**Knock-down bench rack for 50 ml centrifuge tubes**

**Who and why**
- Laboratories that stand tubes on the bench, in the refrigerator and in the freezer, and store or post racks flat.
- It does not go into a centrifuge.

**Tubes it must take**
- 25 tubes, conical or skirted; 1.6 kg when all are full.
- Cone 6 to 27.6 mm across over 15 mm. The body widens to 29.3 mm under the cap. Length with cap 117 mm, caps up to 35.5 mm.
- Usual opening for this tube: 30.2 to 31 mm, centres at least 36 mm apart.
- Tubes drop in and lift out freely, lean 2° at most and clear the bench.
- Graduations can be read from the side.

**Size and mass**
- Footprint within 230 × 190 mm, height without tubes within 75 mm.
- Packed flat: 35 mm thick at most.
- Empty: 130 g at most.

**Handling**
- Goes together and comes apart by hand, no push or pull above 50 N. Survives a 100 N press during assembly.
- A first-time user can't assemble it wrongly.
- Picked up full from a flat bench by two opposite ends, it sags 2 mm at most.
- Stays together when lifted full by its upper part.
- Takes a 30 N sideways knock at the top while the bottom is held.

**Environment**
- Standing in a freezer at −80 °C; assembled and taken apart at room temperature.
- Autoclaved empty at 121 °C for 20 minutes.
- Rinsed, wiped with 70% ethanol or bleach; must drain.

**Volume and making**
- 50,000 racks a year.
- We have a general plastics works with its own toolroom, and regular suppliers for machining, sheet metal, wire, rubber, fasteners and printing.

---

**1. What the brief comes down to**

Full tubes weigh 1.6 kg, so the rack carries 16 N, and 17 N with its own weight. Three cases size it: carried by its ends, lifted by its top, and pressed or knocked by hand. The 35 mm pack and the autoclave rule out the simplest constructions.

**2. Two plates and loose posts**

A tube needs a seat below and a guide above. A one-piece frame would pack at its full height, over 60 mm. Posts moulded onto the base leave that plate about 61 mm tall (8 mm feet, 2.2 mm plate, 50.6 mm gap). Both miss 35 mm.

So there are two plates and four loose posts. Packed with their collars mouth to mouth, the plates take 18.3 + 12.2 = 30.5 mm, and the 9 mm posts lie in the gap between them.

**3. Staggered rows make room for the posts**

A square 5 × 5 grid at 36.6 mm pitch needs about 187 mm each way. Posts would fit in the notches between its outer holes, but only 3 mm of the 190 mm limit is left. Posts further in leave about 38 mm of plate overhanging all round.

I set every second row over by half a pitch, with rows 33 mm apart. Each row then has a gap at one end, and the posts stand in four of these gaps. The plates measure 205 × 172 mm.

The left posts are 66 mm apart and the right ones 132 mm. The top plate therefore cannot go on turned by half a turn, which would put its holes half a pitch away from the seats.

**4. Guiding and seating the tube**

- The upper holes are 30.5 mm, about 30.45 mm at the narrowest point after draft and rounding. That leaves 0.58 mm a side around the widest tube, so it drops in by its own weight.
- Webs between neighbouring holes in a row are 6.1 mm wide.
- A conical tube centres itself on the rounded lip of a 14 mm seat, its tip 4 mm above the bench. A skirted tube stands on the plate's face.
- At the upper hole the conical tube is about 28.4 mm across, with 1.0 mm of play a side. Over 53 mm of height it leans atan(1.0/53) = 1.1°.
- Only its weight keeps a skirted tube flat on the base, and a skirt pushed 0.7 mm aside would let it lean 2°. So a ring of stops stands round each seat, 28.4 mm across inside and 2.4 mm high, broken by the drain holes. It leaves the 27.6 mm skirt 0.45 mm at most. With 1.1 mm of play at the upper hole, 52 mm higher, a pushed tube leans atan(1.55/52) = 1.7°. The ring flares at the top to lead the skirt in.
- Between the base's stops and the top plate's frame rib, 45 mm of tube stays visible.

**5. Polypropylene throughout**

ABS softens below 121 °C. Polycarbonate stands the heat, but ethanol can crack it where it is stressed. PP takes the steam, ethanol and bleach, and is elastic enough to be its own spring. Its weakness is brittleness in the freezer.

**6. A stiff base without a thick one**

The base is 2.2 mm thick, with four ribs each way, between and beside its holes. Ribs and feet are 1.3 mm thick and 8 mm high. They stand on the bench and leave room for fingertips under the ends.

- Through the worst line of holes, about 55 mm of plate width remains. With four ribs the second moment of area there is about 1,010 mm⁴; the bare plate has 49.
- Sag when held at the ends, with this section all along: 5 × 17 × 205³ / (384 × 1,300 × 1,010) = 1.5 mm.
- A flat plate equally stiff there would be 6.0 mm thick and weigh about 135 g by itself, which breaks the 130 g limit for the rack.

Besides the 25 seats there are 48 drain holes. A short foot beside each post takes a thumb's push to the bench.

**7. Joints that click and then rest**

Screws need a tool or loose knobs. A plain press fit depends on lasting stress, which PP loses in the autoclave. I use barbs that spring fully back once home.

- Each post end has two slit fingers with barbs 7 mm across, which pass a 6.1 mm throat. At the edges of a 3.6 mm wide finger that means 0.54 mm of bending.
- Strain, as a plain beam 1.9 mm thick: 1.5 × 1.9 × 0.54 / 6.85² = 3.3%. The finger thins toward the barb, so the real figure is lower. PP bears this for occasional assembly.
- The shoulder stops the stroke. The barb crest then has 0.15 mm of room beyond the top plate's countersink, and the barb's back 0.24 mm under the base.
- A tapered spigot, 8.6 mm long with 0.04 mm of play in diameter, takes sway.
- Both post ends are alike, so a post fits either way up. The sockets differ: a 45° countersink above, a square ledge below. The top plate lets go first and the posts stay in the base.
- The upper tip stands 1.4 mm proud, so a thumb can push it out.

A 100 N press bears on about 6.6 mm² of shoulder: 15 MPa, about half of PP's yield stress.

**8. Making**

All three pieces are injection moulded. At 50,000 racks, drilling or milling 98 tube and drain holes per rack makes no sense.

- **Plates:** one straight-pull tool each. Holes and sockets have 1° of draft, the base's ribs and feet 0.5°. The base's ribs are 0.6 of the wall to limit sink marks.
- **Posts:** 200,000 a year, two to a shot. The tool parts along the post's axis, so barbs and slits need no slides. A cross with round webs replaces a thick rod that would sink and cool slowly.
- **Bought:** only the tubes and caps, which the user supplies. The rack has no screws, springs or glue.

**9. Assembly**

1. Stand the base on its feet, collars up.
2. Push in four posts, one at a time, until each clicks.
3. Lay the top plate on the tips, collars down, and press beside each post in turn.
4. Tug each corner.
5. Lower the tubes in.

To take it apart, hold the plate beside a collar from below and push the tip with a thumb, post by post. To pack it flat, then pull each post out of the base.

**10. Check against the brief**

| Target | Verdict |
|---|---|
| 25 tubes, opening, centres | Met: 30.5 mm, 36.6 mm |
| Caps to 35.5 mm | Met upright and centred, with 1.1 mm between caps; missed when neighbours lean or slide together, as they can touch |
| Free movement, lean, bench clearance | Met at rest: 0.58 mm a side; 1.1° for a conical tube, upright on a skirt; 4 mm. Pushed at the cap, a skirted tube leans 1.7° by calculation. To be tested: that lean, and whether a skirt lowered at a slant slips past its stops |
| Graduations readable | Partly met: the top plate's edge hides a band of about 6 mm, and front tubes hide those behind |
| Footprint, height | Met: 205 × 172 mm, 64.4 mm over the post tips |
| Packed thickness | Met: 30.5 mm |
| Empty mass | Met: about 125 cm³ × 0.905 = 113 g |
| Hand forces to 50 N | To be tested; estimates are 20 N to push in, 23 N to free the top, 33 N to free the base |
| 100 N press | To be tested over a post: 15 MPa at the shoulder, but the base also bends between its feet; missed elsewhere on the top plate |
| Cannot be assembled wrongly | Missed: either plate also latches upside down, loosely; the collars should face each other |
| Sag carried by the ends | Met by calculation if held across the whole ends: 1.5 mm; to be tested with a narrower grip, which also bends the plate across its width |
| Lifted by the top | Missed at the middle of one long edge, where 17 N exceeds the plate's 15 N limit; elsewhere to be tested; 17/4 = 4.3 N a post is well under the estimated hold |
| 30 N knock | To be tested; 7.5 N a post gives about 5 MPa at the shoulder, but the plate around the collars also bends |
| −80 °C, autoclave, ethanol, bleach | To be tested; PP suits the heat and liquids, but a cold rack must not be dropped |
| Draining | To be tested; notched shoulders leave the sockets open at both ends |

The thin top plate saves mass but is too weak. It is not for stacking or leaning on: about 15 N at the middle of a long edge is its estimated limit. Pulling there to open the rack can bend it for good before the snaps let go. A full rack held in one hand by an edge sags visibly, so the instructions say two hands.

The model below is still without these changes, and all three points hold up its release:

1. Add posts under the top plate's long edges and middle, and stiffen its edges and webs; work out how many and how stiff for 100 N anywhere and a lift by one edge, within the 17 g left. The base's ribs and drain holes must make way for these posts, and the top plate must still bend enough to go on and come off post by post within 50 N.
2. Set one post out of line, so that an upturned top plate doesn't fit, and reshape the base's sockets so that posts don't latch from below. The gaps at the row ends are mirror images, and a post moved a few millimetres within one still bends into place by hand, so find its place along with those of point 1.
3. Ask the buyer whether the widest caps may touch, since wider centres add mass, and whether lifting a tube to read it will do.

design.py (build123d, millimetres) builds the pieces and their assembly, and ends with product, the parts list, where each made piece names the folder of its shop programs. Its other words: bodies: what moves as one, the first standing still; joins: how the copies of a body hold; joints: a tree, each at 0 in the pose drawn; holds_by: the pair that keeps a setting, or hand, or load; loose: taken away before the rest moves; stops: copies that meet at the end of a range; followers: pushed along until they touch; order: each copy with the way it comes from, and how far; show: about six seconds of the product at work; comes_out: pulls right out; limbs: a latch, tab or flap that bends as part of its piece; carries: the load of its use; yearly: how many are made in a year; spec: the ratings, loads, sizes and flows of such a product; turn: leaves its place by turning.

FILE: design.py
"""Detachable rack for 25 centrifuge tubes of 50 ml: two moulded plates on four snap-in posts."""
from math import hypot, pi, radians, tan

from build123d import *


# Both plates
LENGTH, WIDTH, CORNER_R = 205, 172, 5
WALL, EDGE_R, ROOT_R, DRAFT, RIB_DRAFT = 2.2, 0.8, 0.5, 1, 0.5
ROWS, PER_ROW, PITCH, ROW_PITCH = 5, 5, 36.6, 33
POST_X = 90

# Top plate
TUBE_HOLE_D = 30.5  # tube 50 hole: 30.2 to 31, pitch 36 up
RIM_INSET, RIM_H = 0.4, 0.8
RIM_W = 1.2
FRAME_INSET, FRAME_T, FRAME_H = 3, 1.5, 3.5  # a rib behind the rim, for lifting the rack by this plate
RECESS_D, RECESS_DEPTH = 8, 1.6

# Base plate
SEAT_D, SEAT_R = 14, 1
STOP_D, STOP_T, STOP_H, STOP_FLARE = 28.4, 1.4, 2.4, 0.9  # a ring round each seat keeps a pushed skirt from sliding
STOP_GAP = 0.3  # from the drain holes, which break the rings
DRAIN_D, DRAIN_PITCH, DRAINS_PER_ROW = 12.6, 30.5, 7
FOOT_INSET, FOOT_Y, FOOT_L = 1.5, 50, 28
FOOT_T, FOOT_H = 1.3, 8  # feet and ribs alike; the tubes' tips clear the bench and fingers go under the ends
POST_FOOT_L, POST_FOOT_OFFSET = 12, 6  # beside each post
RUNNER_YS, RUNNER_L = (8.6, 76.5), 190  # ribs along the plate, to both sides of its middle
CROSS_XS, CROSS_L = (PITCH / 2, 2 * PITCH), 158  # ribs across it, under the webs between the holes
GRIP_RIB_L = 21  # in the middle of each long side
PAD_AT, PAD_D, PAD_DEPTH = (-93, 60), 3.5, 0.2

# Sockets
COLLAR_D, TOP_COLLAR_H, BASE_COLLAR_H, COLLAR_DRAFT = 10, 10, 8.1, 0.6
BORE_D, BORE_LEAD = 7.4, 0.2  # at the mouth
THROAT_D = 6.1
THROAT_L, THROAT_LEAD = 1.4, 0.3  # the step into it is steep, so that a plate put on upside down is held too
TOP_CATCH = 45  # the upper barbs catch in a countersink and let go first; the base's ledge is square
BARB_ROOM = 0.15  # past the upper barbs with the shoulder home, a little more in the base: the fingers spring right back

# Post
POST_D, POST_L, POST_TURN = 9, 32.5, -25  # its length is that between the shoulders
RIB_T, WEB_T, WEB_PITCH, POCKET_R = 2, 1.2, 15, 0.6
TIP_D, HEAD_H = 4.4, 3  # the tip stands proud of the plate: a thumb on it pushes the post out
SPIGOT_D = BORE_D - 0.04  # snug in the bore's taper, but the shoulder lands before it wedges
NECK_D, RELIEF = 6, 0.3  # in the throat and before it
BARB_D, BARB_LAND, BARB_BACK = 7, 0.3, 65
FINGER_L, FINGER_W = 6.7, 3.6  # its length is that from the root to the ledge
BLADE_T, SLIT_W = 1.4, 1  # the slits run out through the flat of the tip
VENT_H = 0.6  # notches in the shoulder let the socket drain

# Bought tubes. tube 50: 29.3 across, cone 15, cap 35 x 13
TUBE_D, TUBE_L = 29.3, 117
CONE_D, CONE_H, CONE_TIP_D, SKIRT_DROP = 27.6, 15, 6, 2
TICK_ML, FIRST_ML, LAST_ML = 2.5, 5, 50
TICK_W, TICK_DEPTH, TICK_LONG, TICK_SHORT = 0.5, 0.2, 12, 8
CAP_D, CAP_H, CAP_EDGE_R, CAP_BEAD_H = 35, 13, 0.4, 1
CAP_RIBS, CAP_RIB_H = 100, 0.15
TUBE_WALL, CAP_WALL = 1, 1.2
THREAD_D, THREAD_PITCH, THREAD_STARTS, THREAD_L = 31.5, 3, 2, 9
PLUG_H, PLUG_T, PLUG_PRESS = 2.5, 0.8, 0.08  # seals in the tube's mouth

# What follows from these
SLOPE = tan(radians(DRAFT))
SOCKET_L = TOP_COLLAR_H + WALL - RECESS_DEPTH  # from a collar's end to the ledge behind the throat
BORE_L = SOCKET_L - THROAT_L - THROAT_LEAD
BARB_TRAVEL = (BARB_D - THROAT_D) / 2  # from latched to the throat
CATCH_DEPTH = BARB_TRAVEL / tan(radians(TOP_CATCH))  # of the countersink
BASE_SOCKET_L = BASE_COLLAR_H + WALL
LEDGE_Z = POST_L / 2 + SOCKET_L  # from the post's middle
POST_Z = FOOT_H + BASE_SOCKET_L + POST_L / 2
TOP_Z = POST_Z + POST_L / 2 + TOP_COLLAR_H
CAP_Z, MOUTH_Z, MOUTH_D = TUBE_L - CAP_H, TUBE_L - CAP_WALL, TUBE_D - 2 * TUBE_WALL
TUBE_FLARE = (TUBE_D - CONE_D) / 2 / (CAP_Z - CONE_H)


def place(row, n):
    """Tube place n of a row, counted from the front left; every second row is set over by half a pitch."""
    return (n + row % 2 / 2 - PER_ROW / 2 + 0.25) * PITCH, (row - (ROWS - 1) / 2) * ROW_PITCH


PLACES = [place(row, n) for row in range(ROWS) for n in range(PER_ROW)]
BETWEEN = [place(row, n + 0.5) for row in range(ROWS) for n in range(PER_ROW - 1)]
DRAINS = [tuple(at.position)[:2] for at in GridLocations(DRAIN_PITCH, ROW_PITCH, DRAINS_PER_ROW, ROWS - 1)]
POSTS = [(-POST_X, -ROW_PITCH), (-POST_X, ROW_PITCH), (POST_X, -2 * ROW_PITCH), (POST_X, 2 * ROW_PITCH)]


def downward(z, at=(0, 0)):
    return Plane((*at, z), x_dir=(1, 0, 0), z_dir=(0, 0, -1))


def socket_bore(length, sink=0):
    """From its mouth at z = 0 down through the throat, which ends in a countersink so deep or at a square ledge."""
    mouth, throat = BORE_D / 2, THROAT_D / 2
    countersink = [(throat + sink * tan(radians(TOP_CATCH)), -length)] if sink else []
    with BuildPart() as bore:
        with BuildSketch(Plane.XZ):
            Polygon((0, 0), (0, -length), *countersink, (throat, sink - length), (throat + THROAT_L * SLOPE, THROAT_L - SOCKET_L),
                    (mouth - BORE_L * SLOPE, -BORE_L), (mouth - BORE_LEAD * SLOPE, -BORE_LEAD), (mouth + BORE_LEAD, 0), align=None)
        revolve(axis=Axis.Z)
    return bore.part


def make_top_plate():
    """Underside at z = 0."""
    bore = socket_bore(SOCKET_L, CATCH_DEPTH)
    with BuildPart() as plate:
        with BuildSketch(downward(WALL)):
            RectangleRounded(LENGTH, WIDTH, CORNER_R)
        extrude(amount=WALL, taper=DRAFT)
        for inset, thick, high in ((RIM_INSET, RIM_W, RIM_H), (FRAME_INSET, FRAME_T, FRAME_H)):  # rim and frame rib
            with BuildSketch(downward(0)):
                RectangleRounded(LENGTH - 2 * inset, WIDTH - 2 * inset, CORNER_R - RIM_INSET)
                offset(amount=-thick, mode=Mode.SUBTRACT)
            extrude(amount=high, taper=DRAFT)
        with BuildSketch(*[downward(0, at) for at in POSTS]):  # collars
            Circle(COLLAR_D / 2)
        extrude(amount=TOP_COLLAR_H, taper=COLLAR_DRAFT)
        underside = plate.faces().filter_by_position(Axis.Z, -0.1, 0.1).sort_by(SortBy.AREA)
        fillet(underside[1:].edges(), ROOT_R)  # all roots inside the rim
        with BuildSketch(Plane.XY.offset(-FRAME_H)):  # tube holes
            with Locations(*PLACES):
                Circle(TUBE_HOLE_D / 2 + FRAME_H * SLOPE)
        extrude(amount=FRAME_H + WALL, taper=DRAFT, mode=Mode.SUBTRACT)
        fillet(plate.edges().group_by(Axis.Z)[-1], EDGE_R)
        with Locations(*[downward(-TOP_COLLAR_H, at) for at in POSTS]):
            add(bore, mode=Mode.SUBTRACT)
        with BuildSketch(*[downward(WALL, at) for at in POSTS]):  # recesses for the posts' heads
            Circle(RECESS_D / 2)
        extrude(amount=RECESS_DEPTH, taper=DRAFT, mode=Mode.SUBTRACT)
    return plate.part


def make_base_plate():
    """Underside at z = 0."""
    bore = socket_bore(BASE_SOCKET_L)
    with BuildPart() as stop:  # straight below, where it holds the skirt, and flared above
        with BuildSketch(Plane.XZ):
            Polygon((STOP_D / 2, 0), (STOP_D / 2 + STOP_T, 0), (STOP_D / 2 + STOP_T - STOP_H * SLOPE, STOP_H),
                    (STOP_D / 2 + STOP_FLARE, STOP_H), (STOP_D / 2 + STOP_H / 2 * SLOPE, STOP_H / 2), align=None)
        revolve(axis=Axis.Z)
    with BuildPart() as plate:
        with BuildSketch(downward(WALL)):
            RectangleRounded(LENGTH, WIDTH, CORNER_R)
        extrude(amount=WALL, taper=DRAFT)
        with BuildSketch(downward(0)):  # ribs along
            for y in RUNNER_YS:
                with Locations((0, -y), (0, y)):
                    SlotOverall(RUNNER_L, FOOT_T)
        extrude(amount=FOOT_H, taper=RIB_DRAFT)
        with BuildSketch(downward(0)):  # ribs across, and feet
            for x in CROSS_XS:
                with Locations((-x, 0), (x, 0)):
                    SlotOverall(CROSS_L, FOOT_T, rotation=90)
            with GridLocations(0, CROSS_L - GRIP_RIB_L, 1, 2):
                SlotOverall(GRIP_RIB_L, FOOT_T, rotation=90)
            with GridLocations(LENGTH - 2 * FOOT_INSET, 2 * FOOT_Y, 2, 2):
                SlotOverall(FOOT_L, FOOT_T, rotation=90)
            with Locations(*[(x * (1 - POST_FOOT_OFFSET / POST_X), y) for x, y in POSTS]):
                SlotOverall(POST_FOOT_L, FOOT_T, rotation=90)
        extrude(amount=FOOT_H, taper=RIB_DRAFT)
        crossings = plate.edges().filter_by_position(Axis.Z, 1 - FOOT_H, -1).filter_by(lambda edge: edge.is_interior)
        roots = plate.edges().filter_by_position(Axis.Z, -0.1, 0.1).filter_by(lambda edge: edge.is_interior)
        fillet(crossings + roots, ROOT_R)
        with BuildSketch():  # a seat for the cone under each tube place
            with Locations(*PLACES):
                Circle(SEAT_D / 2)
        extrude(amount=WALL, taper=DRAFT, mode=Mode.SUBTRACT)
        face = plate.faces().sort_by(Axis.Z)[-1]
        fillet([edge for seat in face.inner_wires() for edge in seat.edges()], SEAT_R)
        fillet(plate.faces().sort_by(Axis.Z)[-1].outer_wire().edges(), EDGE_R)
        with BuildSketch():  # drain holes between the seats and between the rows
            with Locations(*BETWEEN):
                Circle(SEAT_D / 2)
            with Locations(*DRAINS):
                Circle(DRAIN_D / 2)
        extrude(amount=WALL, taper=DRAFT, mode=Mode.SUBTRACT)
        with BuildSketch(Plane.XY.offset(WALL)):  # collars
            with Locations(*POSTS):
                Circle(COLLAR_D / 2)
        extrude(amount=BASE_COLLAR_H, taper=COLLAR_DRAFT)
        fillet(plate.edges(Select.LAST).group_by(Axis.Z)[0], ROOT_R)
        with Locations(*[(*at, BASE_SOCKET_L) for at in POSTS]):  # the barbs catch under the plate
            add(bore, mode=Mode.SUBTRACT)
        with Locations((*PAD_AT, WALL)):  # round tool mark
            Hole(PAD_D / 2, PAD_DEPTH)
        with Locations(*[(*at, WALL) for at in PLACES]):  # stops for the skirts
            add(stop.part)
        with BuildSketch(Plane.XY.offset(WALL)):  # broken over the drain holes
            with Locations(*BETWEEN):
                Circle(SEAT_D / 2 + STOP_GAP)
            with Locations(*DRAINS):
                Circle(DRAIN_D / 2 + STOP_GAP)
        extrude(amount=STOP_H, taper=-DRAFT, mode=Mode.SUBTRACT)
    return plate.part


def make_post():
    """Along z, about its middle, both ends alike. Each tip is one cone, slit into a blade and two barbed fingers."""
    shoulder, crest, end = POST_L / 2, LEDGE_Z + BARB_ROOM, LEDGE_Z + HEAD_H
    under_barb = crest - (BARB_D - NECK_D) / 2 / tan(radians(BARB_BACK))
    bays = [((WEB_T - WEB_PITCH) / 2, (WEB_PITCH - WEB_T) / 2, RIB_T), ((WEB_PITCH + WEB_T) / 2, shoulder - VENT_H - WEB_T, RIB_T),
            (shoulder - VENT_H, end + HEAD_H, FINGER_W)]
    with BuildPart() as pockets:  # they leave a cross of ribs and the round webs
        for low, high, floor in bays:
            depth = (POST_D - floor) / 2
            with BuildSketch(Plane.XZ.offset(POST_D / 2)):
                with Locations((RIB_T / 2 - depth * SLOPE, low)):
                    RectangleRounded(POST_D, high - low, POCKET_R, align=Align.MIN)
            extrude(amount=-depth, taper=DRAFT)
        fillet(pockets.edges().group_by(Axis.Y)[-1], ROOT_R)
        with BuildSketch(Plane.XZ):  # slits free the fingers
            with Locations(((BLADE_T + SLIT_W) / 2, end)):
                SlotOverall(2 * (FINGER_L + HEAD_H), SLIT_W, rotation=90)
        extrude(amount=POST_D / 2, taper=-RIB_DRAFT)
        mirror(about=Plane.YZ)
        mirror(about=Plane.XZ)
    with BuildPart() as post:
        with BuildSketch(Plane.XZ):  # body, shoulder, spigot, neck, barb and lead-in
            Polygon((0, 0), (POST_D / 2, 0), (POST_D / 2, shoulder), (SPIGOT_D / 2, shoulder),
                    (SPIGOT_D / 2 - (BORE_L - RELIEF) * SLOPE, shoulder + BORE_L - RELIEF), (NECK_D / 2, LEDGE_Z - THROAT_L - RELIEF),
                    (NECK_D / 2, under_barb), (BARB_D / 2, crest), (BARB_D / 2, crest + BARB_LAND), (TIP_D / 2, end), (0, end), align=None)
        revolve(axis=Axis.Z)
        add(pockets.part, mode=Mode.SUBTRACT)
        with BuildSketch(Plane.XY.offset(under_barb)):  # the blade has no barb
            Rectangle(BLADE_T + SLIT_W, POST_D)
            Circle(NECK_D / 2, mode=Mode.SUBTRACT)
        extrude(amount=end - under_barb, mode=Mode.SUBTRACT)
        mirror(about=Plane.XY)
    return post.part


def level(ml):
    """Height over the tube's tip at which it holds so many ml."""
    tip, low = CONE_TIP_D / 2 - TUBE_WALL, CONE_D / 2 - TUBE_WALL
    cone = pi / 3 * (CONE_H - TUBE_WALL) * (tip**2 + tip * low + low**2)
    return CONE_H + ((low**3 + 3 * TUBE_FLARE * (1000 * ml - cone) / pi) ** (1 / 3) - low) / TUBE_FLARE


def make_tube(skirt=False):
    """Tip at z = 0, scale toward -y."""
    thread = MOUTH_Z - THREAD_L
    with BuildPart() as tube:
        with BuildSketch(Plane.XZ):
            Polygon((0, 0), (CONE_TIP_D / 2, 0), (CONE_D / 2, CONE_H), (TUBE_D / 2, CAP_Z), (TUBE_D / 2, thread), (THREAD_D / 2, thread),
                    (THREAD_D / 2, MOUTH_Z), (MOUTH_D / 2, MOUTH_Z), (MOUTH_D / 2, CAP_Z), (CONE_D / 2 - TUBE_WALL, CONE_H),
                    (CONE_TIP_D / 2 - TUBE_WALL, TUBE_WALL), (0, TUBE_WALL), align=None)
            if skirt:
                with Locations((CONE_D / 2, CONE_H)):
                    Rectangle(TUBE_WALL, CONE_H + SKIRT_DROP, align=Align.MAX)
        revolve(axis=Axis.Z)
        for n in range(round(FIRST_ML / TICK_ML), round(LAST_ML / TICK_ML) + 1):  # graduations
            z = level(n * TICK_ML)
            with BuildSketch(Plane.XY.offset(z - TICK_W / 2)):
                Rectangle(TICK_SHORT if n % 2 else TICK_LONG, TUBE_D, align=(Align.CENTER, Align.MAX))
                Circle(CONE_D / 2 + (z - CONE_H) * TUBE_FLARE - TICK_DEPTH, mode=Mode.SUBTRACT)
        extrude(amount=TICK_W, mode=Mode.SUBTRACT)
    return tube.part


def make_cap():
    """Open end at z = 0."""
    ceiling, plug, crest = CAP_H - CAP_WALL, (MOUTH_D + PLUG_PRESS) / 2, CAP_D / 2 - CAP_RIB_H
    upright = (Align.CENTER, Align.CENTER, Align.MIN)
    with BuildPart() as cap:
        Cylinder(crest - 2 * CAP_RIB_H, CAP_H, align=upright)
        fillet(cap.edges().sort_by(Axis.Z)[-1], CAP_EDGE_R)
        with BuildSketch():  # grip ribs
            Polygon(*[Vector(crest - n % 2 * CAP_RIB_H, 0).rotate(Axis.Z, n * 180 / CAP_RIBS) for n in range(2 * CAP_RIBS)], align=None)
        extrude(amount=CAP_H - CAP_EDGE_R)
        Cylinder(CAP_D / 2, CAP_BEAD_H, align=upright)
        with BuildSketch(Plane.XZ):  # thread, and the plug seal under the ceiling
            Polygon((0, 0), (THREAD_D / 2, 0), (THREAD_D / 2, ceiling), (plug, ceiling), (plug, ceiling - PLUG_H + PLUG_T),
                    (plug - PLUG_T / 2, ceiling - PLUG_H), (plug - PLUG_T, ceiling - PLUG_H), (plug - PLUG_T, ceiling), (0, ceiling), align=None)
        revolve(axis=Axis.Z, mode=Mode.SUBTRACT)
    return cap.part


# A conical tube's cone lies on the rounded lip of its seat; a skirt stands on the plate.
CONE_FLARE = (CONE_D - CONE_TIP_D) / 2 / CONE_H
CONICAL_Z = FOOT_H + WALL - SEAT_R - ((SEAT_D - CONE_TIP_D) / 2 - (WALL - SEAT_R) * SLOPE + SEAT_R * (1 - hypot(1, CONE_FLARE))) / CONE_FLARE
SKIRTED_Z = FOOT_H + WALL + SKIRT_DROP
TUBES = [  # tube, cap, place of the tip, turn of the scale
    ("Conical tube-1", "Blue cap-1", (*place(1, 0), CONICAL_Z), 5),
    ("Conical tube-2", "Blue cap-2", (*place(3, 1), CONICAL_Z), -10),
    ("Skirted tube-1", "Orange cap-1", (*place(2, 2), SKIRTED_Z), -95),
    ("Skirted tube-2", "Orange cap-2", (*place(1, 3), SKIRTED_Z), 120),
]

if __name__ == "__main__":
    post, conical, skirted, cap = make_post(), make_tube(), make_tube(skirt=True), make_cap()
    stands = [Location(tip, (0, 0, turn)) for _, _, tip, turn in TUBES]
    assembly = Compound(children=[
        Location((0, 0, FOOT_H)) * make_base_plate(),  # Base plate-1
        *[Location((*at, POST_Z), (0, 0, POST_TURN)) * post for at in POSTS],  # Post
        Location((0, 0, TOP_Z)) * make_top_plate(),  # Top plate-1
        *[at * conical for at in stands[:2]],  # Conical tube
        *[at * skirted for at in stands[2:]],  # Skirted tube
        *[at * Pos(Z=CAP_Z) * cap for at in stands[:2]],  # Blue cap
        *[at * Pos(Z=CAP_Z) * cap for at in stands[2:]],  # Orange cap
    ])

UP, TEAL = [0, 0, 1], "#1fd0cc plastic"
LIFT, DETACH, LEAD = 75, SOCKET_L + HEAD_H, THREAD_STARTS * THREAD_PITCH
UNLATCHED = 2.8  # the plate's lift at which the barbs have left the throat
UNSCREW = 360 * THREAD_L / LEAD
FULL_LOAD_N = 16  # 25 tubes filled with water
POST_COPIES = [f"Post-{n + 1}" for n in range(len(POSTS))]
TUBE = {"prop": True, "material": "PP medical", "finish": "clear",
        "threads": [{"male": True, "d": THREAD_D, "pitch": THREAD_PITCH, "from": [0, 0, MOUTH_Z - THREAD_L], "to": [0, 0, MOUTH_Z]}]}
CAP = {"prop": True, "material": "HDPE", "grams": 3,
       "threads": [{"male": False, "d": THREAD_D, "pitch": THREAD_PITCH, "from": [0, 0, 0], "to": [0, 0, CAP_H - CAP_WALL]}]}
CONICAL, SKIRTED = "conical centrifuge tube 50 ml with cap", "skirted centrifuge tube 50 ml with cap"


def finger(n, side):
    """One of the two fingers at the top of post n; it bends in toward the blade."""
    root, out = LEDGE_Z - FINGER_L + 0.2, Vector(side, 0).rotate(Axis.Z, POST_TURN)
    x0, x1 = sorted((side * (BLADE_T + SLIT_W) / 2, side * RECESS_D / 2))
    return {"name": f"finger {n + 1}{'a' if side > 0 else 'b'}", "of": POST_COPIES[n], "range": [0, 6],
            "box": [[x0, -FINGER_W, root], [x1, FINGER_W, LEDGE_Z + HEAD_H + 1]],
            "at": list(Vector(*POSTS[n], POST_Z + root) + out * (BLADE_T / 2 + SLIT_W + SPIGOT_D / 2) / 2), "axis": [out.Y, -out.X, 0]}


FINGERS = [finger(n, side) for n in range(len(POSTS)) for side in (1, -1)]
TUBE_ACT = {"joint": "tube 1.slide", "grip": "Conical tube-1", "at": [*place(1, 0), CONICAL_Z + CAP_Z - 15], "hold": "Base plate-1",
            "by": [["Conical tube-1", "Top plate-1"]], "source": "worked"}
CAP_ACT = {"joint": "cap", "grip": "Blue cap-1", "at": [*place(1, 0), CONICAL_Z + CAP_Z + CAP_H / 2], "hold": "Conical tube-1",
           "by": [["Blue cap-1", "Conical tube-1"]], "source": "usual torques of 50 ml caps"}
BESIDE_SOCKET = [POST_X + RECESS_D, -2 * ROW_PITCH, TOP_Z + WALL]
# The top plate gives enough to be freed and pressed home at one post after the other; the acts are those at one post
CORNER_ACT = {"joint": "top", "grip": "Top plate-1", "at": BESIDE_SOCKET, "hold": "Post-3",
              "by": [["finger 3a", "Top plate-1"], ["finger 3b", "Top plate-1"]], "source": "worked"}
PLATE_ACT = {"joint": "top", "grip": "Top plate-1", "at": [LENGTH / 2 - 2, 0, TOP_Z + WALL], "hold": "Base plate-1",
             "by": [[post, "Top plate-1"] for post in POST_COPIES], "source": "worked"}

product = {
    "name": "Detachable rack for 50 ml centrifuge tubes",
    "yearly": 50000,
    "pieces": {
        "Base plate": {"folder": "base_plate", "material": "PP", "finish": TEAL},
        "Top plate": {"folder": "top_plate", "material": "PP", "finish": TEAL},
        "Post": {"folder": "post", "material": "PP", "finish": TEAL},
        "Conical tube": {"bought": CONICAL, "grams": 10, **TUBE},
        "Skirted tube": {"bought": SKIRTED, "grams": 11, **TUBE},
        "Blue cap": {"bought": CONICAL, "finish": "#0a4fd0 plastic", **CAP},
        "Orange cap": {"bought": SKIRTED, "finish": "#ff7410 plastic", **CAP},
    },
    "bodies": {
        "rack": ["Base plate-1", *POST_COPIES],
        "top": ["Top plate-1"],
        "tube 1": ["Conical tube-1"],
        "cap": ["Blue cap-1"],
        **{f"tube {n}": [tube, cap] for n, (tube, cap, *_) in enumerate(TUBES[1:], 2)},
    },
    "joins": [[post, "Base plate-1", "snap"] for post in POST_COPIES],  # each holds about 33 N, and the upper snap 23 N
    "joints": [
        {"name": "top", "type": "slide", "on": "rack", "moves": "top", "at": [0, 0, TOP_Z], "axis": UP, "range": [0, DETACH],
         "comes_out": True, "holds_by": [FINGERS[0]["name"], "Top plate-1"]},  # the barbs of all eight fingers hold it
        *[{"name": f"tube {n}", "type": "turn-slide", "on": "rack", "moves": f"tube {n}", "at": list(tip), "axis": UP,
           "range": {"slide": [0, LIFT], "turn": [-180, 180]}, "loose": True} for n, (_, _, tip, _) in enumerate(TUBES, 1)],
        {"name": "cap", "type": "screw", "on": "tube 1", "moves": "cap", "at": [*place(1, 0), CONICAL_Z + CAP_Z], "axis": UP,
         "pitch": LEAD, "range": [0, UNSCREW], "comes_out": True, "holds_by": ["Blue cap-1", "Conical tube-1"]},
    ],
    "stops": [{"joint": "top", "at": 0, "between": ["Top plate-1", "Post-1"]}],  # it lies on the shoulders of all four posts
    "limbs": FINGERS,
    "followers": [{"joint": limb["name"], "between": [limb["of"], "Top plate-1"], "toward": -1} for limb in FINGERS],
    "order": [
        {"put": ["Base plate-1"]},
        {"put": POST_COPIES, "from": UP, "travel": SOCKET_L + HEAD_H + 1},
        {"put": ["Top plate-1"], "from": UP, "travel": SOCKET_L + HEAD_H + 1},
        *[{"put": [tube, cap], "from": UP, "travel": LIFT} for tube, cap, *_ in TUBES],
    ],
    "show": [
        {"move": {"tube 1.slide": LIFT}, "seconds": 1},
        {"move": {"cap": UNSCREW}, "seconds": 1},
        {"move": {"cap": 0}, "seconds": 1},
        {"move": {f"tube {n}.slide": LIFT for n in (2, 3, 4)}, "seconds": 1},
        {"move": {"top": DETACH}, "seconds": 0.7},
        {"move": {"top": 0}, "seconds": 0.7},
        {"move": {f"tube {n}.slide": 0 for n in (1, 2, 3, 4)}, "seconds": 1},
    ],
    "carries": [{"on": ["Base plate-1"], "newtons": FULL_LOAD_N}],
    "spec": {
        "size": [LENGTH, WIDTH, None],
        "mates": [["Top plate-1", "tube 50 hole"]],
        "wetted": ["Base plate-1", "Top plate-1", *POST_COPIES],
        "meets": ["water", "ethanol", "bleach", "autoclave"],
        "range_c": [-80, 121],
        "loads": [
            {"on": "Base plate-1", "newtons": FULL_LOAD_N, "way": [0, 0, -1]},
            {"on": "Top plate-1", "newtons": 100, "way": [0, 0, -1], "at": [*POSTS[2], TOP_Z + WALL]},  # a thumb over a socket
            {"on": "Top plate-1", "newtons": 30, "way": [1, 0, 0], "at": [-LENGTH / 2, 0, TOP_Z + WALL]},  # a knock while the base is held
        ],
        "acts": [
            {"act": "tube from hole", "from": 0, "to": LIFT, "curve": [[0, 0.13], [LIFT, 0.13]], **TUBE_ACT},
            {"act": "screw cap open", "from": 0, "to": UNSCREW, "curve": [[0, 0], [5, 200], [30, 70], [100, 60], [150, 5], [UNSCREW, 5]], **CAP_ACT},
            {"act": "screw cap close", "from": UNSCREW, "to": 0, "curve": [[UNSCREW, 5], [150, 5], [100, 60], [30, 70], [0, 400]], **CAP_ACT},
            {"act": "tube into hole", "from": LIFT, "to": 0, "curve": [[LIFT, -0.13], [0, -0.13]], **TUBE_ACT},
            {"act": "lift", "mate": "bench", "from": 0, "to": 100, "grip": "Base plate-1", "at": [LENGTH / 2 - 2, 0, FOOT_H + WALL],
             "by": ["weight"], "curve": [[0, 1.6], [100, 1.6]], "source": "worked"},
            # For washing: a thumb on the post's tip and two fingers under the plate beside the collar, so that the webs carry nothing
            {"act": "push each post out of the top plate", "from": 0, "to": UNLATCHED,
             "curve": [[0, 0], [BARB_ROOM, 0], [0.6, 23], [0.7, 4], [1.9, 4], [2, -5], [UNLATCHED, 0]], **CORNER_ACT},
            {"act": "take the top plate off", "from": UNLATCHED, "to": DETACH, "curve": [[UNLATCHED, 0.4], [DETACH, 0.4]], **PLATE_ACT},
            {"act": "lay the top plate on the posts", "from": DETACH, "to": UNLATCHED, "curve": [[DETACH, -0.4], [UNLATCHED, -0.4]], **PLATE_ACT},
            {"act": "press the top plate home beside each post", "from": UNLATCHED, "to": 0,
             "curve": [[UNLATCHED, 0], [2, 20], [1.9, 4], [0.7, 4], [0.6, -11], [BARB_ROOM, 0], [0, 0]], **CORNER_ACT},
        ],
    },
}
